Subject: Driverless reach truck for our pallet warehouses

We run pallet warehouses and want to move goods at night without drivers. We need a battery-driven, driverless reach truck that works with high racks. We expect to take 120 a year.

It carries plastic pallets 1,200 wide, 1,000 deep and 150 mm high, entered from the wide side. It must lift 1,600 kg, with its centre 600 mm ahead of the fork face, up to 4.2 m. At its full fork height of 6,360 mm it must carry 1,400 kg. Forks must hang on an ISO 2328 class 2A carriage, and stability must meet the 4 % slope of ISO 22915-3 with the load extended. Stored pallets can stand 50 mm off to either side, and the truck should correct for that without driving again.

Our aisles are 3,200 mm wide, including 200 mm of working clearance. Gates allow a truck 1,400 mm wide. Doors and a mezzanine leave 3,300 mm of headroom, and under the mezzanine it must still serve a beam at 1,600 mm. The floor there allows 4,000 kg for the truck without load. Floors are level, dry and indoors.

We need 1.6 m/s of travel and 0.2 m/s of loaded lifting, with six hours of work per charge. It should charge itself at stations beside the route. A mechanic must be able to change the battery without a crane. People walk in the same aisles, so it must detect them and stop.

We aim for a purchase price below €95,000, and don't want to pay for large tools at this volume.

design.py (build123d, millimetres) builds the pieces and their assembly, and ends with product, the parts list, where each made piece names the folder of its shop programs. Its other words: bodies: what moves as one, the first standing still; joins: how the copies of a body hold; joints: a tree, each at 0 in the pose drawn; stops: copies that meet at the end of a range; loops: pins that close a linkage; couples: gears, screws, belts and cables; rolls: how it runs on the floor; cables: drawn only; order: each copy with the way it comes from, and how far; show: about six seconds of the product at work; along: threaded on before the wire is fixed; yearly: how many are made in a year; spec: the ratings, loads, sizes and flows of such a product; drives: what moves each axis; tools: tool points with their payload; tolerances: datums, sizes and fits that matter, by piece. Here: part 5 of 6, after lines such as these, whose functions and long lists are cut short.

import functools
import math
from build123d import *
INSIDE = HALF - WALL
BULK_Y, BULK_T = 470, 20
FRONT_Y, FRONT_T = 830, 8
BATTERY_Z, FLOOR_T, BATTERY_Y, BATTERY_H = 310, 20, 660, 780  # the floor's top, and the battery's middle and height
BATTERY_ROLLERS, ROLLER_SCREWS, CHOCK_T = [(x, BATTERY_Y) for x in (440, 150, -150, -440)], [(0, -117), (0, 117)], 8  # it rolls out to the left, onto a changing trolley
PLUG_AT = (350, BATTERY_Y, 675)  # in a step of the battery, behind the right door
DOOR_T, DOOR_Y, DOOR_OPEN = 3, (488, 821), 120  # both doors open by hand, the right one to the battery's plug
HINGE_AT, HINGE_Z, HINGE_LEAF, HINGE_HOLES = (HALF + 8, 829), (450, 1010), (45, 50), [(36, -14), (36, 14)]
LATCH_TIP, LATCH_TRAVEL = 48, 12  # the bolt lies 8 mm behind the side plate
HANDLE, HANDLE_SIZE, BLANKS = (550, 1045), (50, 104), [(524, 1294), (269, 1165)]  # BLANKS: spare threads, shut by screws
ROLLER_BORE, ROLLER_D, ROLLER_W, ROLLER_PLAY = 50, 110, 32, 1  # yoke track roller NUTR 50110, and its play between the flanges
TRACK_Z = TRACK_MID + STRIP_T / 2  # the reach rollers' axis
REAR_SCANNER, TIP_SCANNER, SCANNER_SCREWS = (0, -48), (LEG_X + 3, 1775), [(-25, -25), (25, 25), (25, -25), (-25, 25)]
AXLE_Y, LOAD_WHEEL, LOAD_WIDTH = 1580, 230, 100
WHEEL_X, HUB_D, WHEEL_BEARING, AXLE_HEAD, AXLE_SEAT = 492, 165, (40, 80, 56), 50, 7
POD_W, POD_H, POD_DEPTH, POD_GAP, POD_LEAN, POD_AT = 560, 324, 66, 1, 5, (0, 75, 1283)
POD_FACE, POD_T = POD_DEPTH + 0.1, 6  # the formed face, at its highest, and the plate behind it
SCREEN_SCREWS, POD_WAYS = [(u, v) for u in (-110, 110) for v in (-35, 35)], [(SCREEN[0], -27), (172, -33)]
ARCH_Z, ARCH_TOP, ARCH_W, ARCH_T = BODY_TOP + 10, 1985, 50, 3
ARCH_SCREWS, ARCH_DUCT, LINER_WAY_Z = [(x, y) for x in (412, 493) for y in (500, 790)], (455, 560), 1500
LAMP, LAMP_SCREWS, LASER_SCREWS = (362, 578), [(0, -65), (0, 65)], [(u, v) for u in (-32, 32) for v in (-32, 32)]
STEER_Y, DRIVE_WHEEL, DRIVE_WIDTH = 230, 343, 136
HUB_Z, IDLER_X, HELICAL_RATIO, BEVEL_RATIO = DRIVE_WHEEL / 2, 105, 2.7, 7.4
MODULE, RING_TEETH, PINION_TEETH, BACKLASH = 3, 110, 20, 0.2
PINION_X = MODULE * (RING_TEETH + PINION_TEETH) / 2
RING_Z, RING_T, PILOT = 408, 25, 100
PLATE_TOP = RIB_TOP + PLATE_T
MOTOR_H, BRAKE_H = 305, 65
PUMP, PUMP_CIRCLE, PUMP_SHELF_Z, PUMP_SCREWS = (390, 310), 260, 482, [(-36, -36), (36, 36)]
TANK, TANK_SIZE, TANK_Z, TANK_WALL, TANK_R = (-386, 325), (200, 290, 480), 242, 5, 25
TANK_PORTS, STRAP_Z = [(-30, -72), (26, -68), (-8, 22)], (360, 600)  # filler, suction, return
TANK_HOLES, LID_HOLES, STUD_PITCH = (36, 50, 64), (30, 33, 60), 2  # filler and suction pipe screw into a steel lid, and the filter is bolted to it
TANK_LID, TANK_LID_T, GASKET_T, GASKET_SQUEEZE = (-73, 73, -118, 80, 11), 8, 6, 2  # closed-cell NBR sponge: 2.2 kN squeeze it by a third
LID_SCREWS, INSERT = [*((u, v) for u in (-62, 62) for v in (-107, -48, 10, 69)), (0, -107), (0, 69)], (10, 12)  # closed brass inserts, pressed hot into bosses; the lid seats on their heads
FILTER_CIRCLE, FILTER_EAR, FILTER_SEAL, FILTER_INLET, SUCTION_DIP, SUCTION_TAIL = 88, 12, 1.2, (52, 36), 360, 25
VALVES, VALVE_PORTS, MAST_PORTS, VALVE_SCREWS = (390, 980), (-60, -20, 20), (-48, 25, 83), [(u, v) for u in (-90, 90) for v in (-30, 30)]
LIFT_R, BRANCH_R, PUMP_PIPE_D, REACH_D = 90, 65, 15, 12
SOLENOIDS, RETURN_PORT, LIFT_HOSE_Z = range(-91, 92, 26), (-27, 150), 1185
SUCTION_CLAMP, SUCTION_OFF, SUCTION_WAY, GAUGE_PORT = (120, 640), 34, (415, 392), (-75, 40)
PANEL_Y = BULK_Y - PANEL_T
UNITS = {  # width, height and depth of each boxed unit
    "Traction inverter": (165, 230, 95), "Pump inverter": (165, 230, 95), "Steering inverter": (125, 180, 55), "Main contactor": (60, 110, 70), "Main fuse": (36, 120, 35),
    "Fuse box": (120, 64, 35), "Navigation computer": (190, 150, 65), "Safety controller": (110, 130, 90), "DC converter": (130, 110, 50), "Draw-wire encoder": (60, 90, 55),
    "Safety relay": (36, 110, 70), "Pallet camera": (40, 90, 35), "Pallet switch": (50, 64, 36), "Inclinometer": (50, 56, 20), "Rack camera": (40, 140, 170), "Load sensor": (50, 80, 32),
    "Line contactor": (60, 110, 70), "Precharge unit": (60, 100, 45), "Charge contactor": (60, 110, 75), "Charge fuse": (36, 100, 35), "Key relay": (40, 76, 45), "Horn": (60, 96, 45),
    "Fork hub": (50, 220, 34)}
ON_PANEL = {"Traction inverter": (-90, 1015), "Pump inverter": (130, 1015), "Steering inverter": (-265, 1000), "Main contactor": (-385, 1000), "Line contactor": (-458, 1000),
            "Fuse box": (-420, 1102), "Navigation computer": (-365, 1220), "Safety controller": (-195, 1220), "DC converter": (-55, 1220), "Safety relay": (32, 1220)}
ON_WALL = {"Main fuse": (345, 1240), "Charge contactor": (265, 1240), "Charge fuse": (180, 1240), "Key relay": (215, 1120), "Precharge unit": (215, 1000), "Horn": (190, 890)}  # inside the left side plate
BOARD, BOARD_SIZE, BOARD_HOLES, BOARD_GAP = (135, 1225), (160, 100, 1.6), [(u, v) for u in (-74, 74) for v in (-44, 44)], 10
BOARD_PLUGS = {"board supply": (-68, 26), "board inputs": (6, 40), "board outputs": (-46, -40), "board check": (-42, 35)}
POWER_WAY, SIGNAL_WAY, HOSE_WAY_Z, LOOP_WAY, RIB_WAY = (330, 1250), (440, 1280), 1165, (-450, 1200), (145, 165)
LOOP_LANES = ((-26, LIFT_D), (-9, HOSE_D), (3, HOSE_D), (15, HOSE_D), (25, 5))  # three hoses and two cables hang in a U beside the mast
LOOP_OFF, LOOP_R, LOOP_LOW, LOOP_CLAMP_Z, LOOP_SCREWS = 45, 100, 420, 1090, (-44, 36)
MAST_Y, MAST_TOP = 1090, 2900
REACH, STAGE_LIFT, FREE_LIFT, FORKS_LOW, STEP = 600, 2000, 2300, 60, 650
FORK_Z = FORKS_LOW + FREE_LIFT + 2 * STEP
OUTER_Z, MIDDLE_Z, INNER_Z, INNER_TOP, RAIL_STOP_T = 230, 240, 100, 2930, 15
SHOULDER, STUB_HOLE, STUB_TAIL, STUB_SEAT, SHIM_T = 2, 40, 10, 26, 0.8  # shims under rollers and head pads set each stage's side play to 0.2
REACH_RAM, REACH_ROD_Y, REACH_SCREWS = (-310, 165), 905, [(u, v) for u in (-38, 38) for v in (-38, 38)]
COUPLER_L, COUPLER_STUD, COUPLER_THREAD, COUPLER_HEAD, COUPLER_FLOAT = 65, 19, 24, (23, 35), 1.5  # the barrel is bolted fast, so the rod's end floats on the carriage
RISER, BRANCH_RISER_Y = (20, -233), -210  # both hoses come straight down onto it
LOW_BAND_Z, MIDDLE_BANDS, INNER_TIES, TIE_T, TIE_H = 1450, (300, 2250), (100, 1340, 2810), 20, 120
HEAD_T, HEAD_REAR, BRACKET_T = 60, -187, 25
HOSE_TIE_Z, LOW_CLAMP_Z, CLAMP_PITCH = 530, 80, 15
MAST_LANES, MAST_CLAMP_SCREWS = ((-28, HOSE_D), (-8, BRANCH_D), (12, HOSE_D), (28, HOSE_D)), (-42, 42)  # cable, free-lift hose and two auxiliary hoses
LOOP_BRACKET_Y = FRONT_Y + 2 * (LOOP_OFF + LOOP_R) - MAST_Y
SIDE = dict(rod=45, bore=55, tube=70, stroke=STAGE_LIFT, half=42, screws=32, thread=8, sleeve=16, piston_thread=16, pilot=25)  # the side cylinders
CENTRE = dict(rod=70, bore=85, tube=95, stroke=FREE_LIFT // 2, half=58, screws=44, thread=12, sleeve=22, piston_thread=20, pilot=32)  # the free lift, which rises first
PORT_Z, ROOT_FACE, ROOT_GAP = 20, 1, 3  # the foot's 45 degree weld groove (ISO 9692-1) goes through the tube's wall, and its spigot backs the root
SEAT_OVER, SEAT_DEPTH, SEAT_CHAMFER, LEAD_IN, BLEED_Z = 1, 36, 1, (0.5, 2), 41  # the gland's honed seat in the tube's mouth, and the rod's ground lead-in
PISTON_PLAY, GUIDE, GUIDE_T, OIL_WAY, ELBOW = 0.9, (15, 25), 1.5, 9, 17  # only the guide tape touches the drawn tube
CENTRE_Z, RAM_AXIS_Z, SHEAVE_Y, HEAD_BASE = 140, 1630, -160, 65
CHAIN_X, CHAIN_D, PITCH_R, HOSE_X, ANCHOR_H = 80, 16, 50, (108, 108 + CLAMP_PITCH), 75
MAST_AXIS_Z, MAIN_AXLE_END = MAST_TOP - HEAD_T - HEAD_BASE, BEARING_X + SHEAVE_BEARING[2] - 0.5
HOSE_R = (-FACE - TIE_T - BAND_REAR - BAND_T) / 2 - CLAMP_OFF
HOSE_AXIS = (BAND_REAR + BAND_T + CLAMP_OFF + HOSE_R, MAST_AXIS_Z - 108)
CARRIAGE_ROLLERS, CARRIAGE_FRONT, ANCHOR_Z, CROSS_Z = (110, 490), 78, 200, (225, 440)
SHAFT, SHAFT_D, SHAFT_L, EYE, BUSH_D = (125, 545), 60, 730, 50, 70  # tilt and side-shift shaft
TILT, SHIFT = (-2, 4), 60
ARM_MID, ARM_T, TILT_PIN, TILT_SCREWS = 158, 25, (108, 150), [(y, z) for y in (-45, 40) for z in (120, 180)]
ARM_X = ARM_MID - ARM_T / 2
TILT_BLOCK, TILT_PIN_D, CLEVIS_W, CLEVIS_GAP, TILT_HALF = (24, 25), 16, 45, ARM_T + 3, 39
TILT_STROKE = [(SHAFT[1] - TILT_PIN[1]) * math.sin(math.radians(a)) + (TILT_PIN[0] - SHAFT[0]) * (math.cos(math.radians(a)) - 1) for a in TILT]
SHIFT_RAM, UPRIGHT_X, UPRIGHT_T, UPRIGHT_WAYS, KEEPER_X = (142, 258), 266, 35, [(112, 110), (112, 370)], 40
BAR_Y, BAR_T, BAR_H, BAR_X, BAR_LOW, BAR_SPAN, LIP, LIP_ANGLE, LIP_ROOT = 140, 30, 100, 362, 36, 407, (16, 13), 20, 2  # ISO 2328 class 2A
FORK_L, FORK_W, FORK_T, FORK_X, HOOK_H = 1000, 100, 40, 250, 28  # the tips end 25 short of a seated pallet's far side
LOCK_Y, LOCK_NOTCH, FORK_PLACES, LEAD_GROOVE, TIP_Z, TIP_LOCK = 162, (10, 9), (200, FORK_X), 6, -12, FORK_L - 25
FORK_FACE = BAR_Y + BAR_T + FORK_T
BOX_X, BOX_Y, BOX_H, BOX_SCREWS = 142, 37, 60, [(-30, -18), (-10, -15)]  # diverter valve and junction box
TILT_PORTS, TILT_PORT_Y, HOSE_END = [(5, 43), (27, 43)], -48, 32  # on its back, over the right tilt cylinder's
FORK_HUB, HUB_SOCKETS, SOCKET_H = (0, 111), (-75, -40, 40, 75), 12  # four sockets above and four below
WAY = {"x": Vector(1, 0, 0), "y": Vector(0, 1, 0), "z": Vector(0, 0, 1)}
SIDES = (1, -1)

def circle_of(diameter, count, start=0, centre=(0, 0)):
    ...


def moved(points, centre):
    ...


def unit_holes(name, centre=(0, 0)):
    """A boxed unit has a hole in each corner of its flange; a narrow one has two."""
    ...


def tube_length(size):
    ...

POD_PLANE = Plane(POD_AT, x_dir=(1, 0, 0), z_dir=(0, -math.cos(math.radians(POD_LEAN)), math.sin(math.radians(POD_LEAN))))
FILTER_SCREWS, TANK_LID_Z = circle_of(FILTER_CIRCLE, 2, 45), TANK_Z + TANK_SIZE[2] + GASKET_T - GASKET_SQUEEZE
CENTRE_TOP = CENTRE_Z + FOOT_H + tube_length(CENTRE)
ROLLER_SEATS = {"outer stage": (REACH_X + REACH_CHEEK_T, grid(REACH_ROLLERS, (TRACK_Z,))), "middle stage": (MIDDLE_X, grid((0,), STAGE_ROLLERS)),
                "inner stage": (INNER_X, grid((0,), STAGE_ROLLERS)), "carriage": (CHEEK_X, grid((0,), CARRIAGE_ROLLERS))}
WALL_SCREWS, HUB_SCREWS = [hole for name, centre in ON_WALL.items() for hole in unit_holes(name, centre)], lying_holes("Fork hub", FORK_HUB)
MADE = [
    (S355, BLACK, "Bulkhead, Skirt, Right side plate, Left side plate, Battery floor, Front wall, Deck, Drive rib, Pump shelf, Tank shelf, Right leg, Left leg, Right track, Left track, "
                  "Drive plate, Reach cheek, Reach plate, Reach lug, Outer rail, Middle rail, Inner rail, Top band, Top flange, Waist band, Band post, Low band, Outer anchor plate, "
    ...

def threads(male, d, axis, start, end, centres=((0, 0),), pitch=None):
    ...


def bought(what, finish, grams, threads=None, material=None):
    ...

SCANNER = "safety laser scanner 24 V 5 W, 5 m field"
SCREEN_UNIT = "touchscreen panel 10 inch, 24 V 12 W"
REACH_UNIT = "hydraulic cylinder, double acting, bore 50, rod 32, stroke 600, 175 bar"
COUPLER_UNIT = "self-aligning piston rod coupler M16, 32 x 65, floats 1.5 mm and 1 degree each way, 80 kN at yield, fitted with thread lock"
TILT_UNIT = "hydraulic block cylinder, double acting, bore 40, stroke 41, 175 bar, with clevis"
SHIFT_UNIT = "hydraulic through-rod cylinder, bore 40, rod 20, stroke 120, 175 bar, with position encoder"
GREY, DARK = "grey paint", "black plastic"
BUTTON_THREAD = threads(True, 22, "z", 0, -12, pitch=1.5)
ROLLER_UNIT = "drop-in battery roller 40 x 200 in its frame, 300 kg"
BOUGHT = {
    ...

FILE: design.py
    "Filter gasket": bought("flat gasket 59 x 72 x 1.5", "black rubber", 3, material="rubber NBR"),
    "Tank insert": bought("closed knurled heat-set insert M6, 10 x 12, with head 14 x 4", "brass", 10, threads(False, 6, "z", GASKET_T - GASKET_SQUEEZE, 1.5 - INSERT[1]), "brass"),
    "Rupture valve": bought("hose rupture valve with 24 degree cone and taper stud M16 x 1.5", "zinc steel", 60, threads(True, 16, "z", 0, -9, pitch=1.5)),
    "Elbow rupture valve": bought("hose rupture valve in an elbow with taper stud M16 x 1.5", "zinc steel", 110, threads(True, 16, "z", 0, -9, pitch=1.5)),
    "Reach cylinder": bought(REACH_UNIT, "black paint", 7500), "Reach rod": bought(REACH_UNIT, "chrome", 4900, threads(False, 16, "y", REACH_ROD_Y, REACH_ROD_Y - 26)),
    "Coupler stud": bought(COUPLER_UNIT, "blackened steel", 130, threads(True, 16, "z", 0, -COUPLER_STUD)),
    "Coupler housing": bought(COUPLER_UNIT, "blackened steel", 200, threads(False, 16, "z", COUPLER_L, COUPLER_L - COUPLER_THREAD)),
    "Tilt cylinder": bought(TILT_UNIT, "black paint", 2500), "Tilt plunger": bought(TILT_UNIT, "chrome", 1200),
    "Shift cylinder": bought(SHIFT_UNIT, "black paint", 6000, [t for s in SIDES for t in threads(False, 8, "x", s * ARM_X, s * (ARM_X - 20), [(0, -27), (0, 27)])]),
    "Shift rod": bought(SHIFT_UNIT, "chrome", 1600),
    "Chain anchor": bought("anchor bolt M16 for leaf chain BL544, with its pin", "blackened steel", 260, threads(True, 16, "z", 28, -55)),
    "Fork": bought("forged fork ISO 2328 class 2A, 100 x 40 x 1000, 1000 kg at 600 mm, prepared for a tip sensor", "black paint", 46200,
                   threads(False, 8, "z", BAR_LOW + BAR_SPAN + HOOK_H, BAR_LOW + BAR_SPAN, [(0, LOCK_Y - FORK_FACE)]) + threads(False, 12, "y", FORK_L, FORK_L - 38, [(0, TIP_Z)], 1)
                   + threads(False, 4, "z", 2 * TIP_Z - 0.8, TIP_Z - 6, [(0, TIP_LOCK)]), "alloy steel 42CrMo4"),
    "Battery": bought("lithium iron phosphate traction battery 48 V 300 Ah in a steel case, with management, protection, thermistors and a DIN 43589 socket", "black paint", 450000),
    "Battery plug": bought("battery plug DIN 43589, 320 A, with handle and pilot contacts", DARK, 700, material="PA6"),
    "Battery roller frame": bought(ROLLER_UNIT, "zinc steel", 700), "Battery roller": bought(ROLLER_UNIT, "zinc steel", 900),
    "Charging contacts": bought("charging contact plate 100 A, two poles and a pilot", DARK, 900),
    "Charge contactor": bought("contactor 48 V 125 A, two poles, with mirror contact, coil 24 V with suppressor", DARK, 750), "Charge fuse": bought("fuse 125 A in a covered holder", DARK, 120),
    "Line contactor": bought("line contactor 48 V 400 A with mirror contact, coil 24 V with suppressor", DARK, 700), "Key relay": bought("relay 48 V 30 A, coil 48 V with its 1 A fuse", DARK, 70),
    "Precharge unit": bought("precharge unit: relay 48 V 10 A, coil 24 V, and resistor 10 ohm 50 W with thermal fuse", "aluminium", 180), "Horn": bought("electronic horn 24 V 6 W, 100 dB", DARK, 150),
    "Traction inverter": bought("AC motor controller 48 V 450 A, CAN, with two-channel safe torque off", DARK, 4100),
    "Pump inverter": bought("AC motor controller 48 V 450 A, CAN, with two-channel safe torque off and two current-controlled valve outputs", DARK, 4100),
    "Steering inverter": bought("servo drive 48 V 70 A, CAN, with two-channel safe torque off", DARK, 1300), "Main contactor": bought("contactor 48 V 400 A with mirror contact, coil 24 V with suppressor", DARK, 700),
    "Main fuse": bought("fuse 400 A in a covered holder", DARK, 200), "Fuse box": bought("fuse box 48 V with minus bar: 50 A for the steering, 15 A for the converter", DARK, 220),
    "Navigation computer": bought("fanless navigation computer 24 V 45 W, CAN, Ethernet, Wi-Fi", "aluminium", 2000),
    "Safety relay": bought("safety relay 24 V, two force-guided 10 A contacts in series, with feedback contact, PL e", "yellow plastic", 250),
    "Safety controller": bought("safety controller 24 V, two channels, with speed monitor, analogue inputs and CANopen Safety", "yellow plastic", 600), "DC converter": bought("DC converter 48 V to 24 V, 400 W", "aluminium", 900),
    "Cooling fan": bought("fan 120 mm, 24 V 5 W", DARK, 180), "Fan guard": bought("wire finger guard for a 120 mm fan", "chrome", 45, material="steel"), "Junction box": bought("CAN hub and junction box 24 V for the hybrid mast cable, 5 M12 sockets", DARK, 300),
    "Fork hub": bought("Ethernet switch 100 Mbit/s with four digital inputs, 24 V 3 W, IP67, 8 M12 sockets", DARK, 400),
    "Draw-wire encoder": bought("draw-wire encoder 2.5 m, redundant, with wire-break detection, CANopen Safety", "aluminium", 450), "Inclinometer": bought("inclination sensor, the tilt encoder, CAN", DARK, 90),
    "Pallet camera": bought("3D pallet camera 24 V 8 W, Ethernet", DARK, 450), "Pallet switch": bought("pallet-seated photocell 24 V", DARK, 80),
    "Rack camera": bought("3D rack camera 24 V 10 W, Ethernet, in a guard housing", "dark grey paint", 1300), "Load sensor": bought("load overhang photocell 24 V", "#5a1f1c plastic", 120),
    "Fork tip sensor": bought("photocell M12 x 1, 24 V", "red plastic", 25, threads(True, 12, "z", -1, -33, pitch=1)),
    "Safety scanner": bought(SCANNER, DARK, 600, threads(False, 5, "z", 0, 14, SCANNER_SCREWS)), "Scanner window": bought(SCANNER, "#b8801c plastic", 150),
    "Navigation laser": bought("navigation laser 24 V 12 W, 70 m", DARK, 1200, threads(False, 5, "z", 0, 12, LASER_SCREWS)),
    "Antenna": bought("dual-band Wi-Fi antenna on an M6 stud", DARK, 60, threads(True, 6, "z", 0, -10)), "Signal lamp": bought("amber LED signal lamp 24 V 6 W", "#ff6a24 plastic", 300),
    "Contact edge": bought("safety contact edge 16 x 14 on an aluminium rail, cut and curved to length", "#b4b7ba plastic", 600),
    "Touchscreen": bought(SCREEN_UNIT, DARK, 1300, threads(False, 5, "z", 0, 12, SCREEN_SCREWS)), "Screen glass": bought(SCREEN_UNIT, "#46586a plastic", 130),
    "Push button": bought("push button 22 mm, 24 V", "stainless steel", 40, BUTTON_THREAD), "Emergency stop button": bought("emergency stop button 22 mm, two channels", "red plastic", 60, BUTTON_THREAD),
    "Reset button": bought("reset push button 22 mm, 24 V, lit", "stainless steel", 40, BUTTON_THREAD), "Key switch": bought("key switch 22 mm, off and on, 48 V 2 A", "stainless steel", 70, BUTTON_THREAD),
    "Button nut": bought("ring nut M22 x 1.5", DARK, 5, threads(False, 22, "z", 0, 5, pitch=1.5)), "Stop collar": bought("stop button legend plate 70 mm", "#d98a1c plastic", 8),
    "Pallet": {**bought("plastic pallet 1200 x 1000", "#1552c4 plastic", 15000, material="HDPE"), "prop": True},
    "Carton": {**bought("carton 540 x 400 x 290", "#eeb833 paint", 900, material="card"), "prop": True}}
PIECES = {**{name: {"folder": name.lower().replace(" ", "_").replace("-", "_"), "material": material, "finish": finish} for material, finish, names in MADE for name in names.split(", ")}, **BOUGHT}
for foot, size in (("Side foot", SIDE), ("Centre foot", CENTRE)):
    PIECES[foot]["threads"] = threads(False, 16, "y", -size["tube"] / 2, 11 - size["tube"] / 2, [(0, PORT_Z)], 1.5)
for tube, size in (("Side tube", SIDE), ("Centre tube", CENTRE)):
    PIECES[tube]["threads"] = threads(False, 8, "y", -size["tube"] / 2, -size["bore"] / 2, [(0, tube_length(size) - BLEED_Z)], 1)
PIECES["Tank lid"]["threads"] = [t for port, d in zip(TANK_PORTS, LID_HOLES[:2]) for t in threads(False, d, "z", TANK_LID_T, 0, [port], STUD_PITCH)]

# ---------------------------------------------------------------- order of assembly, and the joins made at each step
JOINS = []


def copies(text):
    """"Sill-1..2, Deck-1" as a list of copies."""
    out = []
    for item in text.split(", "):
        name, _, numbers = item.rpartition("-")
        out += [item] if item[0] == "@" else [f"{name}-{k}" for k in range(int(numbers.split("..")[0]), int(numbers.split("..")[-1]) + 1)]
    return out


def join(kind, these, those):
    JOINS.extend([a, b, kind] for a in copies(these) for b in copies(those))


def put(these, way=None, travel=100, **joins):
    """One step. way: "+z", a direction, or a path of several moves. Joins are given as weld="Deck-1", press=... or rests=..."""
    for kind, those in joins.items():
        join(kind, these, those)
    if isinstance(way, str):
        way = tuple(WAY[way[1]] * (1 if way[0] == "+" else -1))
    return [{"put": copies(these), **({"path": way} if isinstance(way, list) else {"from": way, "travel": travel} if way else {})}]


def sides(name, first, last, travel=100, inside=False, **joins):
    """Two steps: the first half of these copies from the right, the rest from the left. A join names its right and its left partner."""
    half, ways = (first + last) // 2, ("-x", "+x") if inside else ("+x", "-x")
    return [step for k, numbers in enumerate((f"{first}..{half}", f"{half + 1}..{last}"))
            for step in put(f"{name}-{numbers}", ways[k], travel, **{kind: those[k] for kind, those in joins.items()})]


def group(name, *steps):
    return [{"group": name, "steps": sum(steps, [])}]


def within(steps):
    """Every copy that these steps put."""
    return [copy for step in steps for copy in (within(step["steps"]) if "group" in step else step["put"]) if copy[0] != "@"]


def stubs(first, carriers):
    return sides("Roller stub", first, first + 3, 20, weld=carriers)


def rollers(first):
    """Four rollers go onto their stubs once the weldment is painted."""
    steps = sides("Roller shim", first, first + 3, 40)
    for k, way in enumerate(("+x", "+x", "-x", "-x"), first):
        steps += put(f"Track roller inner ring-{k}, Track roller-{k}", way, 40)
    return steps + sides("Thrust cap", first, first + 3, 20) + sides("Thrust cap screw", first, first + 3, 30)


def head_pads(first, rail):
    return sides("Pad shim", first, first + 3, 20, True) + sides("Head pad", first, first + 3, 20, True, press=(f"{rail}-1", f"{rail}-2"))


def cylinder(kind, k, number, size, valve, port, bleed):
    """Barrel, rod and gland of a lift cylinder; number counts through all three."""
    own = lambda piece: f"{kind} {piece}-{k}"
    named = lambda piece: f"Centre {piece}" if size is CENTRE else piece.capitalize()
    four = lambda piece: f"{named(piece)}-{4 * k - 3}..{4 * k}"
    return group(f"cylinder {number}", put(own("tube")), put(own("foot"), "-z", 20, weld=own("tube")), put(own("flange"), "+z", 40, weld=own("tube")), put(valve, port, 20),
                 put(f"Bleed nipple-{number}", bleed, 10),
                 group(f"rod {number}", put(own("rod")), put(own("piston"), "-z", 20), put(f"{named('piston screw')}-{k}", "-z", 80), put(own("guide tape"), "-z", 40)),
                 put(f"@rod {number}", "+z", tube_length(size)),
                 group(f"gland {number}", put(own("gland")), put(own("rod seal"), "+z", 25), put(own("wiper"), "+z", 20), put(own("gland ring"), "-z", 45)), put(f"@gland {number}", "+z", 1400),
                 put(four("gland sleeve"), "+z", 30), put(own("cap"), "+z", 1400), put(four("gland screw"), "+z", 75))


def chain_sheave_steps(number, way, axle):
    join("press", f"Sheave bearing inner ring-{number}", axle)
    join("glue", f"Sheave bearing outer ring-{number}", f"Chain sheave-{number}")
    return group(f"sheave {number}", put(f"Chain sheave-{number}"), put(f"Sheave bearing inner ring-{number}, Sheave bearing outer ring-{number}", way, 40)) + put(f"@sheave {number}", way, 80)


def main_sheaves():
    """Two hangers under the middle stage's head, with the hose sheave between them and a chain sheave outside each."""
    steps = put("Sheave hanger-1..2", "-z", weld="Middle head-1") + put("Main sheave axle-1", "+x", 200) + put("Axle set screw-1..2", "+y", 40)
    for k, way in ((1, "+x"), (2, "-x")):
        steps += chain_sheave_steps(k, way, "Main sheave axle-1") + put(f"End washer-{k}", way, 20) + put(f"Axle screw-{k}", way, 30)
    return steps + put("Main hose sheave-1", "-z", 130) + put("Hose sheave pin-1", "+x", 130) + put("Axle set screw-3..4", "-y", 30)


def ram_sheaves():
    """The free-lift ram's head with its axle, two chain sheaves, two hose sheaves and their keeper."""
    steps = put("Sheave head-1") + put("Sheave axle-1", "+x", 200) + put("Axle set screw-5", "-y", 20)
    for k, way in ((1, "+x"), (2, "-x")):
        steps += chain_sheave_steps(k + 2, way, "Sheave axle-1") + put(f"Hose sheave-{k}", way, 40) + put(f"Axle washer-{k}", way, 20) + put(f"Axle screw-{k + 2}", way, 30)
    return group("ram sheaves", steps, put("Chain keeper-1", "+z", 20), put("Keeper screw-1..2", "+z", 25))


def anchor_steps(first):
    """Two chain anchors: the nut under the plate sets the chain's length, and the one above locks it."""
    return [step for k in (first, first + 1) for step in
            group(f"anchor {k}", put(f"Chain anchor-{k}"), put(f"Anchor nut-{k + 8}", "-z", 75)) + put(f"@anchor {k}", "+z", 60) + put(f"Anchor nut-{k}", "-z", 35)]


def clamp_steps(clamps, screws, way):
    return put(clamps, way, 10) + put(screws, way, 75)


def leg_weldment(side, way):
    """Shell and track are welded together, get their two axle seats in line, and are then welded to the bulkhead."""
    track, shell = f"{side} track-1", f"{side} leg-1"
    join("weld", f"{track}, {shell}", "Bulkhead-1")
    return group(f"{side.lower()} leg", put(track), put(shell, way, 200, weld=track)) + put(f"@{side.lower()} leg", way, 200)


def leg(side, k, way):
    join("press", f"Wheel bearing cup-{k}", f"Load hub-{k}")
    inside = "-x" if k == 1 else "+x"
    return (group(f"wheel {k}", put(f"Load hub-{k}"), put(f"Load tyre-{k}", way, 110, glue=f"Load hub-{k}"), put(f"Wheel bearing cone-{k}, Wheel bearing cup-{k}", way, 90),
                  put(f"Axle spacer-{k}", inside, 40))
            + put(f"@wheel {k}", "-z", 240) + put(f"Load axle-{k}", way, 150) + put(f"Load axle screw-{k}", inside, 70)
            + put(f"Wear strip-{k}", "+y", 1400) + put(f"Strip screw-{k}", "-z", 30)
            + group(f"nose {k}", put(f"{side} nose-1"), put(f"Safety scanner-{k + 1}, Scanner window-{k + 1}", "+z", 150), put(f"Scanner screw-{4 * k + 1}..{4 * k + 4}", "-z", 20))
            + put(f"@nose {k}", "+y", 200) + put(f"Nose screw-{2 * k - 1}..{2 * k}", "-z", 32))


def door(k, side):
    """The latch is hooked through its window bolt first, and snaps in; the door is then hung on the side plate."""
    way = (side, 0, 0)
    hinges = [put(f"Hinge door leaf-{n}, Hinge frame leaf-{n}", way, 20) for n in (2 * k - 1, 2 * k)]
    join("snap", f"Door handle-{k}", f"Battery door-{k}")
    return (group(f"door {k}", put(f"Battery door-{k}"), put(f"Door handle-{k}, Latch bolt-{k}", [(side * 14.5, 0, 0), (0, 24, 0), (side * 40, 0, 0)]), *hinges,
                  put(f"Door screw-{4 * k - 3}..{4 * k}", way, 20), put(f"Door nut-{4 * k - 3}..{4 * k}", (-side, 0, 0), 20))
            + put(f"@door {k}", [(side * 0.1, 0, 0), (0, 10, 0), (side * 60, 0, 0)]) + put(f"Hinge screw-{4 * k - 3}..{4 * k}", way, 20))


def arch_leg(side, k, way):
    skin, liner, foot = f"{side} arch skin-1", f"{side} arch liner-1", f"Arch foot-{k}"
    return group(f"arch leg {k}", put(foot), put(liner, "+z", 50, weld=foot), put(f"Arch web-{2 * k - 1}..{2 * k}", way, 60, weld=liner),
                 put(skin, way, 60, weld=f"{foot}, Arch web-{2 * k - 1}..{2 * k}"), put(f"Arch cap-{k}", "+z", 20, weld=f"{skin}, {liner}"))


POD_WAY = tuple(POD_PLANE.z_dir)
POD_BACK = tuple(-POD_PLANE.z_dir)
UNIT_SCREWS = sum(len(unit_holes(name)) for name in ON_PANEL)
unit_screws = lambda first, count: f"Unit screw-{UNIT_SCREWS + first}..{UNIT_SCREWS + first + count - 1}"
# All welds are MAG fillet and butt welds.
CHASSIS = [
    *put("Bulkhead-1"), *put("Drive rib-1..2", "-y", weld="Bulkhead-1"), *put("Counterweight-1", "-y", 460, weld="Bulkhead-1, Drive rib-1"),
    *put("Counterweight-2", "-y", 460, weld="Bulkhead-1, Drive rib-2"), *put("Middle counterweight-1", "-y", 460, weld="Counterweight-1, Drive rib-1"),
    *put("Middle counterweight-2", "-y", 460, weld="Counterweight-2, Drive rib-2"), *put("Right counterweight-1", "-y", 460, weld="Bulkhead-1, Drive rib-1"),
    *put("Left counterweight-1", "-y", 200, weld="Middle counterweight-2, Drive rib-2"), *put("Skirt-1", "-y", 480, weld="Bulkhead-1, Drive rib-1..2"),
    *put("Tank shelf-1", "+z", 250, weld="Bulkhead-1, Drive rib-2, Skirt-1"), *put("Belly plate-1", "+y", weld="Bulkhead-1"),
    *leg_weldment("Right", "+x"), *leg_weldment("Left", "-x"),
    *put("Battery floor-1", "+y", weld="Bulkhead-1"), *put("Right side plate-1", "+x", weld="Bulkhead-1, Skirt-1, Right leg-1, Battery floor-1"),
    *put("Left side plate-1", "-x", weld="Bulkhead-1, Skirt-1, Left leg-1, Battery floor-1"), *put("Front wall-1", "+y", 200, weld="Right side plate-1, Left side plate-1, Battery floor-1"),
    *put("Deck-1", "+z", weld="Bulkhead-1, Front wall-1, Right side plate-1, Left side plate-1"), *put("Pump shelf-1", "-y", 480, weld="Bulkhead-1, Right side plate-1"),
    *put("Cover post-1", "-y", 150, weld="Right side plate-1"), *put("Cover post-2", "-y", 150, weld="Left side plate-1"),
    *put("Shelf lug-1, Shelf lug-3", "-x", weld="Right side plate-1"), *put("Shelf lug-2, Shelf lug-4", "+x", weld="Left side plate-1"),
    *sides("Stop plate", 1, 2, 20, weld=("Right side plate-1", "Left side plate-1")),
    *sides("Sill", 1, 2, weld=("Right side plate-1", "Left side plate-1")), *put("Bumper sole-1, Bumper ledge-1", "-y", 480, weld="Skirt-1"),
    *put("Bumper fascia-1", "-y", 580, weld="Bumper sole-1, Bumper ledge-1"), *put("Bumper lip-1", "-y", weld="Bumper ledge-1, Bumper fascia-1")]
STEERED = group(
    "steered gearbox", put("Gearbox case-1, Gearbox input-1, Gearbox idler-1, Gearbox output-1"), put("Drive wheel-1", "-x", 200), put("Wheel bolt-1..5", "-x"), put("Ring gear-1", "+z"),
    put("Slewing bearing inner ring-1, Slewing bearing outer ring-1", "+z"), put("Ring gear bolt-1..8", "+z"))
DRIVE_UNIT = group(
    "drive unit", put("Drive plate-1"), put("Steering gearmotor-1, Steering shaft-1", "+z"), put("Steering encoder-1, Encoder shaft-1", "+z"), put("Servo screw-1..8", "+z", 350),
    put("Steering pinion-1..2", "-z", 50), put("Pinion washer-1..2", "-z", 20), put("Pinion screw-1..2", "-z", 30),
    STEERED, put("@steered gearbox", "-z"), put("Slewing bolt-1..8", "+z", 380), put("Traction motor-1, Traction rotor-1", "+z", 380), put("Motor bolt-1..4", "+z", 380),
    put("Brake-1, Brake disc-1", "+z"), put("Brake screw-1..3", "+z"))
OIL_TANK = group(
    "tank", put("Oil tank-1"), put("Tank insert-1..10", "+z", 20, press="Oil tank-1"), put("Tank gasket-1", "+z", 20),
    group("tank lid", put("Tank lid-1"), put("Suction pipe-1", "+z", 380), put("Suction strainer-1", "-z", 30)), put("@tank lid", "+z", 470), put("Lid washer-1..10", "+z", 30), put("Lid screw-1..10", "+z", 30))
REACH_CARRIAGE = put("Reach plate-1") + sides("Reach cheek", 1, 2, weld=["Reach plate-1"] * 2) + put("Reach lug-1", "-z", weld="Reach plate-1, Reach cheek-2") \
    + stubs(1, ("Reach cheek-1", "Reach cheek-2")) + rollers(1) + put("Lift manifold-1", "+z", 450) + put("Manifold screw-1..2", "+z", 450)
OUTER_STAGE = group(
    "outer stage", put("Waist band-1"), sides("Outer rail", 1, 2, 60, True, weld=["Waist band-1"] * 2), put("Top band-1, Low band-1", "-y", 400, weld="Outer rail-1..2"),
    put("Outer anchor plate-1", "-z", 200, weld="Waist band-1"), sides("Band post", 1, 2, weld=["Waist band-1, Top band-1"] * 2), put("Top flange-1", "+z", weld="Top band-1, Outer rail-1..2"), anchor_steps(1),
    put("Loop bracket-1", "-x", weld="Outer rail-2"), clamp_steps("Lift hose clamp-1", "Clamp screw-1..2", "+y"), clamp_steps("Loop clamp-2", "Long clamp screw-3..4", "-y"),
    head_pads(1, "Outer rail"))
MIDDLE_STAGE = put("Middle head-1") + put("Middle rail-1..2", "+y", weld="Middle head-1") + put("Middle band-1..2", "-y", weld="Middle rail-1..2") + stubs(5, ("Middle rail-1", "Middle rail-2")) \
    + put("Rail stop-1", "+z", weld="Middle rail-1") + put("Rail stop-2", "+z", weld="Middle rail-2") + main_sheaves() + rollers(5) + head_pads(5, "Middle rail")
INNER_STAGE = put("Inner foot tie-1") + put("Inner rail-1..2", "+y", weld="Inner foot tie-1") + put("Hose tie-1, Inner middle tie-1, Inner top tie-1", "-y", weld="Inner rail-1..2") \
    + put("Inner anchor plate-1", "-y", weld="Inner foot tie-1") + put("Cylinder shelf-1", "+y", 150, weld="Inner foot tie-1") + stubs(9, ("Inner rail-1", "Inner rail-2")) \
    + put("Rail stop-3", "+z", weld="Inner rail-1") + put("Rail stop-4", "+z", weld="Inner rail-2") + rollers(9) \
    + group("free-lift ram", cylinder("Centre", 1, 3, CENTRE, "Elbow rupture valve-1", "-x", "-x"), put("@cylinder 3"), put("Head stud-1", "+z", 40), ram_sheaves(), put("@ram sheaves", "+z", 40),
            anchor_steps(5)) \
    + put("@free-lift ram", "+y", 200) + put("Shelf bolt-1", "-z") + put("Tie screw-1..2", "-y") + anchor_steps(3) \
    + clamp_steps("Lift hose clamp-2", "Clamp screw-3..4", "-y") + clamp_steps("Hose clamp-1..2", "Clamp screw-5..6", "+y")
CARRIAGE = put("Carriage anchor plate-1") + sides("Carriage cheek", 1, 2, weld=["Carriage anchor plate-1"] * 2) + put("Carriage tie-1..2", "+y", 150, weld="Carriage cheek-1..2") \
    + stubs(13, ("Carriage cheek-1", "Carriage cheek-2")) + rollers(13) + sides("Tilt bush", 1, 2, 40, True, press=("Carriage cheek-1", "Carriage cheek-2")) \
    + put("Tilt cylinder-1, Tilt plunger-1", "-z", 150) + put("Tilt cylinder-2, Tilt plunger-2", "-z", 150) + sides("Tilt cylinder screw", 1, 8, 70, True) \
    + anchor_steps(7) + put("Diverter valve-1, Junction box-1", "-y", 150) + put("Box screw-1..4", "+z", 80)
join("weld", "Carriage tie-1", "Carriage anchor plate-1")
TILT_FRAME = group(
    "tilt frame", put("Thrust bar-1"), sides("Tilt arm", 1, 2, weld=["Thrust bar-1"] * 2), put("Slide pad-1", "+y"), put("Pad screw-1..2", "+y"), put("Inclinometer-1", "-y"),
    put(unit_screws(11, 2), "-y"), put("Shift cylinder-1, Shift rod-1", "+y"), sides("Shift cylinder screw", 1, 4, 45), sides("Tilt block", 1, 2, 30))
FORK_FRAME = group(
    "fork frame", put("Fork bar-1"), put("Fork upright-1..2", "-y", weld="Fork bar-1"), put("Lower fork bar-1", "+y", weld="Fork upright-1..2"),
    put("Camera plate-1", "+y", weld="Lower fork bar-1"), put("Frame keeper-1..2", "+z", 30, weld="Lower fork bar-1"),
    sides("Shift bush", 1, 2, 40, press=("Fork upright-1", "Fork upright-2")), put("Pallet camera-1, Pallet switch-1, Fork hub-1", "+y"), put(unit_screws(13, 4), "+y"),
    put(unit_screws(21, 2), "+y"))
FORKS = [step for k, way in ((1, "+x"), (2, "-x")) for step in
         group(f"fork {k}", put(f"Fork-{k}"), put(f"Fork tip sensor-{k}", "+y"), put(f"Sensor set screw-{k}", "-z", 20)) + put(f"@fork {k}", way, 250) + put(f"Fork lock screw-{k}", "+z", 40)]
BACKREST = group(
    "backrest", put("Backrest rail-1"), put("Right backrest post-1", "+x", weld="Backrest rail-1"), put("Left backrest post-1", "-x", weld="Backrest rail-1"),
    put("Backrest bar-1..4", "+y", weld="Backrest rail-1"),
    put("Backrest hoop-1", "+y", weld="Right backrest post-1, Left backrest post-1, Backrest bar-1..4"),
    put("Backrest panel-1", "+y", weld="Backrest bar-1..4, Right backrest post-1, Backrest rail-1"),
    put("Sensor tab-1", "-y", weld="Backrest hoop-1"), put("Rack camera-1", "+x"), put(unit_screws(17, 2), "+x", 20), put("Load sensor-1", "+y"), put(unit_screws(19, 2), "+y", 20))

MAST = group(
    "mast", REACH_CARRIAGE, OUTER_STAGE, put("@outer stage", "+z", 420), put("Mast shim-1..2", "+y", 150), sides("Mast bolt", 1, 12, 40),
    sides("Mast dowel", 1, 4, 40, press=("Reach cheek-1, Outer rail-1", "Reach cheek-2, Outer rail-2")),
    put("Flange shim-1..4", "+z", 40), cylinder("Side", 1, 1, SIDE, "Rupture valve-1", "-y", (-0.7071, -0.7071, 0)), put("@cylinder 1", [(0, 0, 30), (-110, 20, 0), (0, 0, 2700)]),
    cylinder("Side", 2, 2, SIDE, "Rupture valve-2", "-y", (0.7071, -0.7071, 0)), put("@cylinder 2", [(0, 0, 30), (110, 20, 0), (0, 0, 2700)]),
    put("Rod bolt-2..3", "-z"), put("Flange screw-1..4", "+z", 50), put("Draw-wire encoder-2", [(0, 0, 2), (0, -400, 0)]), put(unit_screws(7, 2), [(0, 0, 70), (0, -400, 0)]),
    group("stages", MIDDLE_STAGE,
          group("inner stage", INNER_STAGE,
                group("carriage", CARRIAGE, TILT_FRAME, put("@tilt frame", "+y", 150), sides("Tilt pin", 1, 2, 50, True, press=("Tilt plunger-1", "Tilt plunger-2")), FORK_FRAME,
                      put("@fork frame", [(0, 0, 12), (0, 150, 0)]), put("Tilt shaft-1", "+x", SHAFT_L + 20), put("Shaft set screw-1..2", "+z")),
                put("@carriage", "-z", 2900), put("Draw-wire encoder-3", "+y", 160), put(unit_screws(9, 2), "+y", 20)),
          put("@inner stage", "-z", 3500)),
    put("@stages", "+z", 2700), put("Head bolt-1..2", "+z"))
ARCH = group(
    "arch", put("Arch truss-1"), arch_leg("Right", 1, "+x"), put("@arch leg 1", "+x"), arch_leg("Left", 2, "-x"), put("@arch leg 2", "-x"), put("Laser platform-1", "+z", weld="Arch truss-1"),
    put("Roof post-1..2", "+z", weld="Laser platform-1"), put("Roof-1", "+z", weld="Roof post-1..2"), sides("Roof cheek", 1, 2, weld=["Roof-1"] * 2),
    put("Navigation laser-1", "-y", 300), put("Scanner screw-13..16", "-z", 20), sides("Signal lamp", 1, 2), put("Lamp screw-1..4", "+z", 32), put("Antenna-1..2", "+z"),
    put("Antenna nut-1..2", "-z", 20), sides("Short grommet", 3, 4, 15, True))
join("weld", "Arch truss-1", "Right arch liner-1, Left arch liner-1")
join("glue", "Screen glass-1", "Touchscreen-1")
for grommets, plate in (("Grommet-1..6, Trunk grommet-1..3", "Bulkhead-1"), ("Trunk grommet-4", "Drive rib-1"), ("Grommet-7", "Drive rib-2"), ("Grommet-8", "Pump shelf-1"), ("Grommet-9", "Skirt-1"), ("Loop grommet-1", "Front wall-1"),
                        ("Short grommet-1..2", "Deck-1"), ("Short grommet-3", "Right arch liner-1"), ("Short grommet-4", "Left arch liner-1"), ("Short grommet-5", "Console plate-1")):
    join("press", grommets, plate)
ORDER = [
    *CHASSIS, *put("Grommet-1..6, Loop grommet-1", "+y", 30), *put("Grommet-7, Trunk grommet-4", "-x", 30), *put("Grommet-8", "+z", 30), *put("Grommet-9, Trunk grommet-1..3", "-y", 30), *put("Short grommet-1..2", "-z", 15),
    *put("Anti-tip pad-1..2", "-z"), *put("Pad bolt-1..2", "+z", 1400), *leg("Right", 1, "+x"), *leg("Left", 2, "-x"),
    *put("Safety scanner-1, Scanner window-1", [(0, 0, 24), (0, -120, 0)]), *put("Scanner screw-1..4", "-z", 20),
    *put("Contact edge-1", "-y", 580), *put("Edge screw-1..2", "-y"), *sides("Edge screw", 3, 6),
    *put("Reach cylinder-1, Reach rod-1", "+y", 1800), *put("Reach flange bolt-1..4", "+y", 40), *put("Coupler stud-1, Coupler housing-1", "+y", 30),
    *put("Draw-wire encoder-1", "+y", 400), *put(unit_screws(5, 2), "+y", 20),
    *DRIVE_UNIT, *put("@drive unit", [(0, 0, 425), (0, -480, 0)]), *put("Drive plate bolt-1..8", "+z", 1000), *clamp_steps("Suction clamp-1", "Long clamp screw-5..6", "-y"),
    *OIL_TANK, *put("@tank", [(0, 0, 240), (0, -500, 0)]),
    *put("Tank strap-1..2", [(0, -2, 0), (0, 0, 420), (0, -500, 0)]), *put("Tank keeper-1", [(0, 0, 40), (0, -500, 0)]), *put("Strap screw-1..6", "-y", 20),
    *group("pump unit", put("Pump motor-1"), put("Gear pump-1", "-z"), put("Pump screw-1..2", "-z")), *put("@pump unit", [(0, 0, 130), (0, -480, 0)]), *put("Pump screw-3..6", "+z", 30),
    *put("Valve block-1", "-y", 500), *put("Cooling fan-1", [(0, -40, 0), (0, 0, 40), (0, -460, 0)]), *put("Fan guard-1", "-y"), *put("Valve screw-1..4, Fan screw-1..4", "-y", 200), *put("Load pressure sensor-1", "+z", 20),
    *put("Filter gasket-1", "+z", 20), *put("Return filter-1", "+z", 350), *put("Filter screw-1..2", "+z", 80), *put("Filler cap-1", "+z", 30),
    *group("panel", put("Electrical panel-1"), put(", ".join(f"{name}-1" for name in ON_PANEL), "-y"), put(f"Unit screw-1..{UNIT_SCREWS}", "-y"), put("Board pillar-1..4", "-y"),
           put("Valve driver board-1", "-y"), put("Board screw-1..4", "-y")), *put("@panel", "-y", 500), *put("Panel screw-1..4", "-y"),
    *put(", ".join(f"{name}-1" for name in ON_WALL), "+x", 20), *put(unit_screws(23, len(WALL_SCREWS)), "+x", 20),
    *(step for k in range(1, 5) for step in put(f"Battery roller frame-{k}, Battery roller-{k}", [(0, 0, 50), (1050, 0, 0)])), *put("Roller screw-1..8", "+z", 20),
    *put("Battery-1", "-x", 1050), *sides("Battery chock", 1, 2, 70), *put("Battery bolt-1..2", [(0, 0, 40), (100, 0, 0)]), *put("Battery bolt-3..4", [(0, 0, 40), (-100, 0, 0)]),
    *put("Battery plug-1", "+x", 220, press="Battery-1"), *clamp_steps("Loop clamp-1", "Long clamp screw-1..2", "+y"), *sides("Blanking screw", 1, 4, 20),
    *put("Charging contacts-1", "-x"), *put("Contact screw-1..4", "-x"),
    *sides("Stop collar", 1, 2), *sides("Emergency stop button", 1, 2), *sides("Button nut", 1, 2, 50, True),
    *MAST, *put("@mast", "+y", 1450), *put("Rod bolt-1", "+y", 50), *sides("Track stop", 1, 2, 30, True),
    *FORKS, *BACKREST, *put("@backrest", "+y", 150), *put("Backrest shim-1..4", "+y", 80), *sides("Backrest screw", 1, 4, 30), *sides("Backrest screw", 5, 8, 30), *ARCH, *put("@arch", "-y", 900),
    *(step for k, x in ((1, -60), (3, 60), (5, 60), (7, -60)) for step in put(f"Arch screw-{k}..{k + 1}", [(0, 0, 25), (x, 0, 0), (0, -900, 0)])),
    *group("shelf", put("Top shelf-1"), put("Console plate-1", "-y", weld="Top shelf-1"), put("Short grommet-5", POD_WAY), put("Touchscreen-1, Screen glass-1", POD_WAY), put(unit_screws(1, 4), POD_BACK, 14),
           put("Console pillar-1..4", POD_WAY)), *put("@shelf", [(0, 0, 100), (0, -500, 0)]), *put("Cover pillar-1..4", "+z", 20),
    *group("console", put("Console-1"), put("Push button-1..3, Reset button-1, Key switch-1", POD_WAY), put("Button nut-4..8", POD_BACK)), *put("@console", POD_WAY), *put("Cover washer-5..8", POD_WAY), *put("Cover screw-11..14", POD_WAY),
    *put("Rear cover-1", "-y", 200), *sides("Cover screw", 1, 6), *door(1, 1), *door(2, -1),
    *group("top cover", put("Top cover-1"), put("Emergency stop button-3", "+z"), put("Button nut-3", "-z")), *put("@top cover", "+z", 130), *put("Cover washer-1..4", "+z", 20), *put("Cover screw-7..10", "+z", 20),
    *put("Pallet-1", "+y", 1150, rests="Fork-1..2"), *put("Carton-1..4", "+z", rests="Pallet-1"),
    *(step for k in range(1, 5) for step in put(f"Carton-{k + 4}", "+z", rests=f"Carton-{k}"))]

# ---------------------------------------------------------------- bodies and joints
STAND = {"middle": STEP, "inner": 2 * STEP, "ram": 2 * STEP + CENTRE["stroke"], "carriage": FORK_Z}
SHEAVE_AT = {k: (side * CHAIN_X, MAST_Y + y, z) for k, (y, z, side) in enumerate(
    ((y, z, side) for y, z in ((SHEAVE_Y, MAST_AXIS_Z + STAND["middle"]), (0, RAM_AXIS_Z + STAND["ram"])) for side in SIDES), 1)}
ORIGINS = {"chassis": (0, 0, 0), "outer stage": (0, MAST_Y, 0), "middle stage": (0, MAST_Y, STAND["middle"]), "inner stage": (0, MAST_Y, STAND["inner"]),
           "free-lift ram": (0, MAST_Y, STAND["ram"]), **{body: (0, MAST_Y, FORK_Z) for body in ("carriage", "tilt frame", "fork frame")}}
ROLLER_AT = dict(enumerate(((body, (side * (x + SHOULDER + SHIM_T + ROLLER_W / 2), MAST_Y + y, ORIGINS[body][2] + z))
                            for body, (x, centres) in ROLLER_SEATS.items() for side in SIDES for y, z in centres), 1))
SMALL_BODIES = {
    **{f"door {k}": copies(f"Battery door-{k}, Door handle-{k}, Hinge door leaf-{2 * k - 1}..{2 * k}, Door screw-{4 * k - 3}..{4 * k}, Door nut-{4 * k - 3}..{4 * k}") for k in (1, 2)},
    **{f"latch {k}": [f"Latch bolt-{k}"] for k in (1, 2)},
    **{f"track roller {k}": [f"Track roller-{k}"] for k in ROLLER_AT},
    "steered gearbox": copies("Gearbox case-1, Ring gear-1, Slewing bearing inner ring-1, Ring gear bolt-1..8"),
    "drive wheel": copies("Drive wheel-1, Gearbox output-1, Wheel bolt-1..5"), "gearbox idler": ["Gearbox idler-1"], "rotor": copies("Traction rotor-1, Gearbox input-1, Brake disc-1"),
    "steering pinion": copies("Steering shaft-1, Steering pinion-1, Pinion washer-1, Pinion screw-1"), "encoder pinion": copies("Encoder shaft-1, Steering pinion-2, Pinion washer-2, Pinion screw-2"),
    **{f"load wheel {k}": copies(f"Load hub-{k}, Load tyre-{k}, Wheel bearing cup-{k}") for k in (1, 2)},
    **{f"chain sheave {k}": copies(f"Chain sheave-{k}, Sheave bearing outer ring-{k}") for k in SHEAVE_AT}, **{f"hose sheave {k}": [f"Hose sheave-{k}"] for k in (1, 2)},
    "main hose sheave": ["Main hose sheave-1"], **{f"battery roller {k}": [f"Battery roller-{k}"] for k in range(1, len(BATTERY_ROLLERS) + 1)},
    **{f"tilt plunger {k}": copies(f"Tilt plunger-{k}, Tilt pin-{k}") for k in (1, 2)}, **{f"tilt block {k}": [f"Tilt block-{k}"] for k in (1, 2)}}
BODIES = {"chassis": ["Bulkhead-1"], **SMALL_BODIES}
for body, members in (
        ("fork frame", within(FORK_FRAME + FORKS + BACKREST) + copies("Shift rod-1, Backrest shim-1..4, Backrest screw-1..8, Pallet-1, Carton-1..8")),
        ("tilt frame", within(TILT_FRAME) + copies("Tilt shaft-1, Shaft set screw-1..2")), ("carriage", within(CARRIAGE)),
        ("free-lift ram", copies("Centre rod-1, Centre piston-1, Centre guide tape-1, Centre piston screw-1, Head stud-1, Sheave head-1, Sheave axle-1, Axle set screw-5, "
                                 "Sheave bearing inner ring-3..4, Axle washer-1..2, Axle screw-3..4, Chain keeper-1, Keeper screw-1..2")),
        ("inner stage", within(INNER_STAGE) + copies(f"Draw-wire encoder-3, {unit_screws(9, 2)}")),
        ("middle stage", within(MIDDLE_STAGE) + copies("Side rod-1..2, Side piston-1..2, Side guide tape-1..2, Piston screw-1..2, Head bolt-1..2")),
        ("outer stage", within(MAST) + copies("Reach rod-1, Coupler stud-1, Coupler housing-1, Rod bolt-1"))):
    BODIES[body] = [copy for copy in members if not any(copy in taken for taken in BODIES.values())]
X, Y, Z = (tuple(WAY[axis]) for axis in "xyz")


def joint(name, kind, on_body, moves, at, axis, limits=None):
    return {"name": name, "type": kind, "on": on_body, "moves": moves, "at": at, "axis": axis, **({"range": limits} if limits else {})}


def on_carriage(x, y, z):
    return x, MAST_Y + y, FORK_Z + z


LIFT_RANGE = [-STEP, STAGE_LIFT - STEP]
# A pallet wider than 770 is drawn back above the legs.
JOINTS = [
    joint("steering", "hinge", "chassis", "steered gearbox", (0, STEER_Y, RING_Z + 40), Z, [-90, 90]),
    joint("traction", "hinge", "steered gearbox", "drive wheel", (0, STEER_Y, HUB_Z), X), joint("gearbox idler", "hinge", "steered gearbox", "gearbox idler", (IDLER_X, STEER_Y, 320), Z),
    joint("traction rotor", "hinge", "chassis", "rotor", (0, STEER_Y, PLATE_TOP + 150), Z),
    joint("steering pinion", "hinge", "chassis", "steering pinion", (PINION_X, STEER_Y, PLATE_TOP), Z), joint("encoder pinion", "hinge", "chassis", "encoder pinion", (-PINION_X, STEER_Y, PLATE_TOP), Z),
    *(joint(f"load wheel {k}", "hinge", "chassis", f"load wheel {k}", (side * WHEEL_X, AXLE_Y, LOAD_WHEEL / 2), X) for k, side in enumerate(SIDES, 1)),
    joint("reach", "slide", "chassis", "outer stage", (0, MAST_Y, TRACK_Z), Y, [0, REACH]),
    *(joint(f"track roller {k}", "hinge", body, f"track roller {k}", at, X) for k, (body, at) in ROLLER_AT.items()),
    joint("main lift", "slide", "outer stage", "middle stage", (0, MAST_Y, STAND["middle"] + 570), Z, LIFT_RANGE),
    joint("inner lift", "slide", "middle stage", "inner stage", (0, MAST_Y, STAND["inner"] + 570), Z, LIFT_RANGE),
    joint("free lift", "slide", "inner stage", "carriage", on_carriage(0, 0, 300), Z, [-FREE_LIFT, 0]),
    joint("free-lift ram", "slide", "inner stage", "free-lift ram", (0, MAST_Y, STAND["inner"] + CENTRE_TOP), Z, [-CENTRE["stroke"], 0]),
    joint("fork tilt", "hinge", "carriage", "tilt frame", on_carriage(0, *SHAFT), X, list(TILT)),
    *(joint(f"tilt plunger {k}", "slide", "carriage", f"tilt plunger {k}", on_carriage(side * (ARM_MID), 30, TILT_PIN[1]), Y, TILT_STROKE) for k, side in enumerate(SIDES, 1)),
    *(joint(f"tilt block {k}", "slide", "tilt frame", f"tilt block {k}", on_carriage(side * (ARM_MID), *TILT_PIN), Z, [-1, 1]) for k, side in enumerate(SIDES, 1)),
    joint("side shift", "slide", "tilt frame", "fork frame", on_carriage(0, *SHAFT), X, [-SHIFT, SHIFT]),
    *(joint(f"chain sheave {k}", "hinge", "middle stage" if k < 3 else "free-lift ram", f"chain sheave {k}", at, X) for k, at in SHEAVE_AT.items()),
    *(joint(f"hose sheave {k}", "hinge", "free-lift ram", f"hose sheave {k}", (side * sum(HOSE_X) / 2, *SHEAVE_AT[3][1:]), X) for k, side in enumerate(SIDES, 1)),
    joint("main hose sheave", "hinge", "middle stage", "main hose sheave", (0, MAST_Y + HOSE_AXIS[0], STAND["middle"] + HOSE_AXIS[1]), X),
    *({**joint(f"door {k}", "hinge", "chassis", f"door {k}", (side * HINGE_AT[0], HINGE_AT[1], sum(HINGE_Z) / 2), (0, 0, side), [0, DOOR_OPEN]),
       "after": {f"latch {k}": LATCH_TRAVEL}, "holds_by": [f"Latch bolt-{k}", f"{name} side plate-1"]} for k, side, name in ((1, 1, "Right"), (2, -1, "Left"))),
    *(joint(f"latch {k}", "slide", f"door {k}", f"latch {k}", (side * (INSIDE - 4), *HANDLE), Y, [0, LATCH_TRAVEL]) for k, side in enumerate(SIDES, 1)),
    *(joint(f"battery roller {k}", "hinge", "chassis", f"battery roller {k}", (*at, BATTERY_Z + CHOCK_T - 20), Y) for k, at in enumerate(BATTERY_ROLLERS, 1))]
COUPLES = [
    {"follows": "gearbox idler", "drive": "traction", "ratio": BEVEL_RATIO, "between": ["Gearbox idler-1", "Gearbox output-1"], "unit": True},
    {"follows": "traction rotor", "drive": "gearbox idler", "ratio": -HELICAL_RATIO, "between": ["Gearbox input-1", "Gearbox idler-1"], "unit": True},
    *({"follows": name, "drive": "steering", "ratio": -RING_TEETH / PINION_TEETH, "between": [f"Steering pinion-{k}", "Ring gear-1"]} for k, name in ((1, "steering pinion"), (2, "encoder pinion"))),
    {"follows": "inner lift", "drive": "main lift", "ratio": 1, "cable": True},
    {"follows": "free-lift ram", "drive": "free lift", "ratio": 0.5, "cable": True}]


# ---------------------------------------------------------------- chains, hoses and cables
def cable(d, *course, finish="black rubber"):
    """A cable through corners (x, y, z) or (x, y, z, radius); a body's name puts the corners that follow in its frame."""
    body, corners = "chassis", []
    for item in course:
        if isinstance(item, str):
            body = item
        else:
            corners.append((body, Vector(*item[:3]) + Vector(ORIGINS[body]), item[3] if len(item) > 3 else 3.5 * d))
    ways = [(b[1] - a[1]).normalized() for a, b in zip(corners, corners[1:])]
    points = [(corners[0][0], corners[0][1], ways[0])]
    for (body, corner, radius), before, after in zip(corners[1:], ways, ways[1:]):
        half = math.radians(before.get_angle(after)) / 2
        leg, inward = radius * math.tan(half), (after - before) * (radius * (1 / math.cos(half) - 1) / (2 * math.sin(half))) if half > 0.01 else Vector()
        for at, way in ((corner - before * leg, before), (corner + inward, (before + after).normalized()), (corner + after * leg, after)):
            points += [(body, at, way)] if (at - points[-1][1]).dot(way) > 2 else []
    points.append((corners[-1][0], corners[-1][1], ways[-1]))
    return {"d": d, "finish": finish, "through": [[body, [round(v, 2) for v in at], [round(v, 4) for v in way]] for body, at, way in points]}


def plug(name, u, y, row=0):
    """From a socket of a unit on the panel, or a terminal of the board, out to the plane y."""
    if name in BOARD_PLUGS:
        (x, z), face = moved([BOARD_PLUGS[name]], BOARD)[0], PANEL_Y - BOARD_GAP - 12
    else:
        (x, z), face = ON_PANEL[name], PANEL_Y - UNITS[name][2] + 4
    return [(x + u, face, z + 8 * row), (x + u, y, z + 8 * row)]


def wall_plug(name, u, x, row=0):
    """From a terminal of a unit on the left side plate, out to the plane x."""
    y, z = ON_WALL[name]
    return [(UNITS[name][2] - INSIDE - 4, y + u, z + 8 * row), (x, y + u, z + 8 * row)]


def wall_link(d, one, u, x, other, v, y, rows=(0, 0), **finish):
    """From a unit on the side plate to one on the panel."""
    return cable(d, *wall_plug(one, u, x, rows[0]), *reversed(plug(other, v, y, rows[1])), **finish)


def link(d, y, one, u, other, v, row=0, **finish):
    return cable(d, *plug(one, u, y, row), *reversed(plug(other, v, y, row and other not in BOARD_PLUGS)), **finish)


def to_solenoid(k, y):
    return [(VALVES[0] + SOLENOIDS[k], depth, VALVES[1]) for depth in (y, BULK_Y - 135)]


def over_middle(x, axis=HOSE_AXIS, r=HOSE_R):
    """Up from the outer stage, and over a sheave of the middle stage."""
    y, z = axis
    return ["middle stage", (x, y - r, z + r, r), (x, y + r, z + r, r), "inner stage"]


def over_ram(x):
    top = RAM_AXIS_Z + PITCH_R
    return ["free-lift ram", (x, -PITCH_R, top, PITCH_R), (x, PITCH_R, top, PITCH_R), "carriage"]


def to_mast(lane, y=None, r=()):
    """Across the battery and out through the front wall. From a clamp there it hangs in a U, 1460 long, whose other clamp is 200 to 800 away on the mast."""
    x, z, aside, riser = LOOP_WAY[0] + LOOP_LANES[lane][0], LOOP_WAY[1], LANES[lane], LOOP_BRACKET_Y - LOOP_OFF
    return [(x, BAY_LANE + aside, z, LIFT_R - aside), (x, FRONT_Y + LOOP_OFF, z, *r), (x, FRONT_Y + LOOP_OFF, LOOP_LOW, LOOP_R), "outer stage", (x, riser, LOOP_LOW, LOOP_R), (x, riser, CROSS_OVER + aside, *r),
            (-400, y or RISER_Y, CROSS_OVER + aside, *r)]


def on_box(side, port, z):
    """A point over a port of the diverter valve, or over a socket of the junction box on the left."""
    return side * (BOX_X + port[0]), BOX_Y + port[1], z


def to_carriage(lane, mast_x, x, end):
    """On from the loop, through the clamps and over both sheaves to a box on the carriage."""
    turn, r = HOSE_TIE_Z - 85, 49
    return [*to_mast(lane), (mast_x, RISER_Y, CROSS_OVER + LANES[lane]), (mast_x, RISER_Y, LOW_BAND_Z - 15), (mast_x, RISING_Y, LOW_BAND_Z + 45), *over_middle(mast_x),
            (mast_x, FALLING_Y, turn, r), (x, -PITCH_R, turn, r), *over_ram(x), (x, PITCH_R, BOX_TOP + 115), (*end[:2], BOX_TOP + 50), end]


def into_bay(name, u, y, lane, row=0):
    """From the panel through the signal way in the bulkhead; lanes lie round the hole."""
    x, z = circle_of(44, 10, 0, SIGNAL_WAY)[lane]
    return [*plug(name, u, y, row), (x, y, z), (x, 520 + 4 * lane, z)]


def up_the_arch(side, lane, u):
    x, y = side * ARCH_DUCT[0], ARCH_DUCT[1] + 3 * (lane - 2)
    return [*into_bay("Navigation computer", u, 200 + 7 * lane, lane), (x + side * 4 * (lane - 2), y, 1360), (x + side * 4 * (lane - 2), y, ARCH_Z + 20)]


def from_box(port, z):
    return ["carriage", on_box(-1, port, BOX_TOP + SOCKET_H), on_box(-1, port, z)]


def from_hub(k, up, z):
    """From an upper or a lower socket of the fork hub to the height z."""
    return [(HUB_SOCKETS[k], HUB_Y, FORK_HUB[1] + up * (UNITS["Fork hub"][0] / 2 + SOCKET_H)), (HUB_SOCKETS[k], HUB_Y, z)]


def on_pod(u, v, w):
    return tuple(POD_PLANE.from_local_coords((u, v, w)))


LANES, BAY_LANE, CROSS_OVER, RISER_Y = [x - LOOP_LANES[0][0] for x, _ in LOOP_LANES], 695, 1270, RISER[1]
RISING_Y, FALLING_Y, (CABLE_X, BRANCH_X, *AUXILIARY_X) = HOSE_AXIS[0] - HOSE_R, HOSE_AXIS[0] + HOSE_R, [x for x, _ in MAST_LANES]
LANE_Y, BOX_TOP, POLE_Z, MANIFOLD_Z, ELBOW_X = 83, ANCHOR_Z + BRACKET_T + BOX_H, BATTERY_Z + CHOCK_T + PLUG_AT[2] + 35, OUTER_Z + PORT_Z, -CENTRE["tube"] / 2 - ELBOW
TOP_PORTS, LOW_PORTS = ([(VALVES[0] + u, BULK_Y - depth, VALVES[1] + v) for u in ports] for ports, depth, v in ((MAST_PORTS, 40, 60), (VALVE_PORTS, 26, -60)))
SUCTION, RETURN = ((TANK[0] + u, TANK[1] + v) for u, v in TANK_PORTS[1:])
HUB_Y, END_TOP, BARREL_TOP, SHIFT_TOP = BAR_Y + BAR_T + UNITS["Fork hub"][2] / 2, BOX_TOP + HOSE_END, TILT_PIN[1] + TILT_HALF, SHIFT_RAM[1] + 37
INLET_Z = TANK_LID_Z + TANK_LID_T + FILTER_SEAL + FILTER_INLET[1]
TANK_TOP, MOTOR_TOP, PUMP_TOP = TANK_LID_Z + TANK_LID_T + SUCTION_TAIL, PLATE_TOP + MOTOR_H, PUMP_SHELF_Z + 350
BUTTON_TAIL, PRESSURE_AT = POD_GAP + POD_FACE - 50, (VALVES[0] + GAUGE_PORT[0], BULK_Y - GAUGE_PORT[1], VALVES[1] + 100)
LEAD_LINE = [(HUB_Y, -FORK_T / 2), (FORK_FACE + 500, -FORK_T / 2), (FORK_FACE + FORK_L - 44, TIP_Z)]
ORANGE, STEEL = {"finish": "orange rubber"}, {"finish": "blackened steel"}
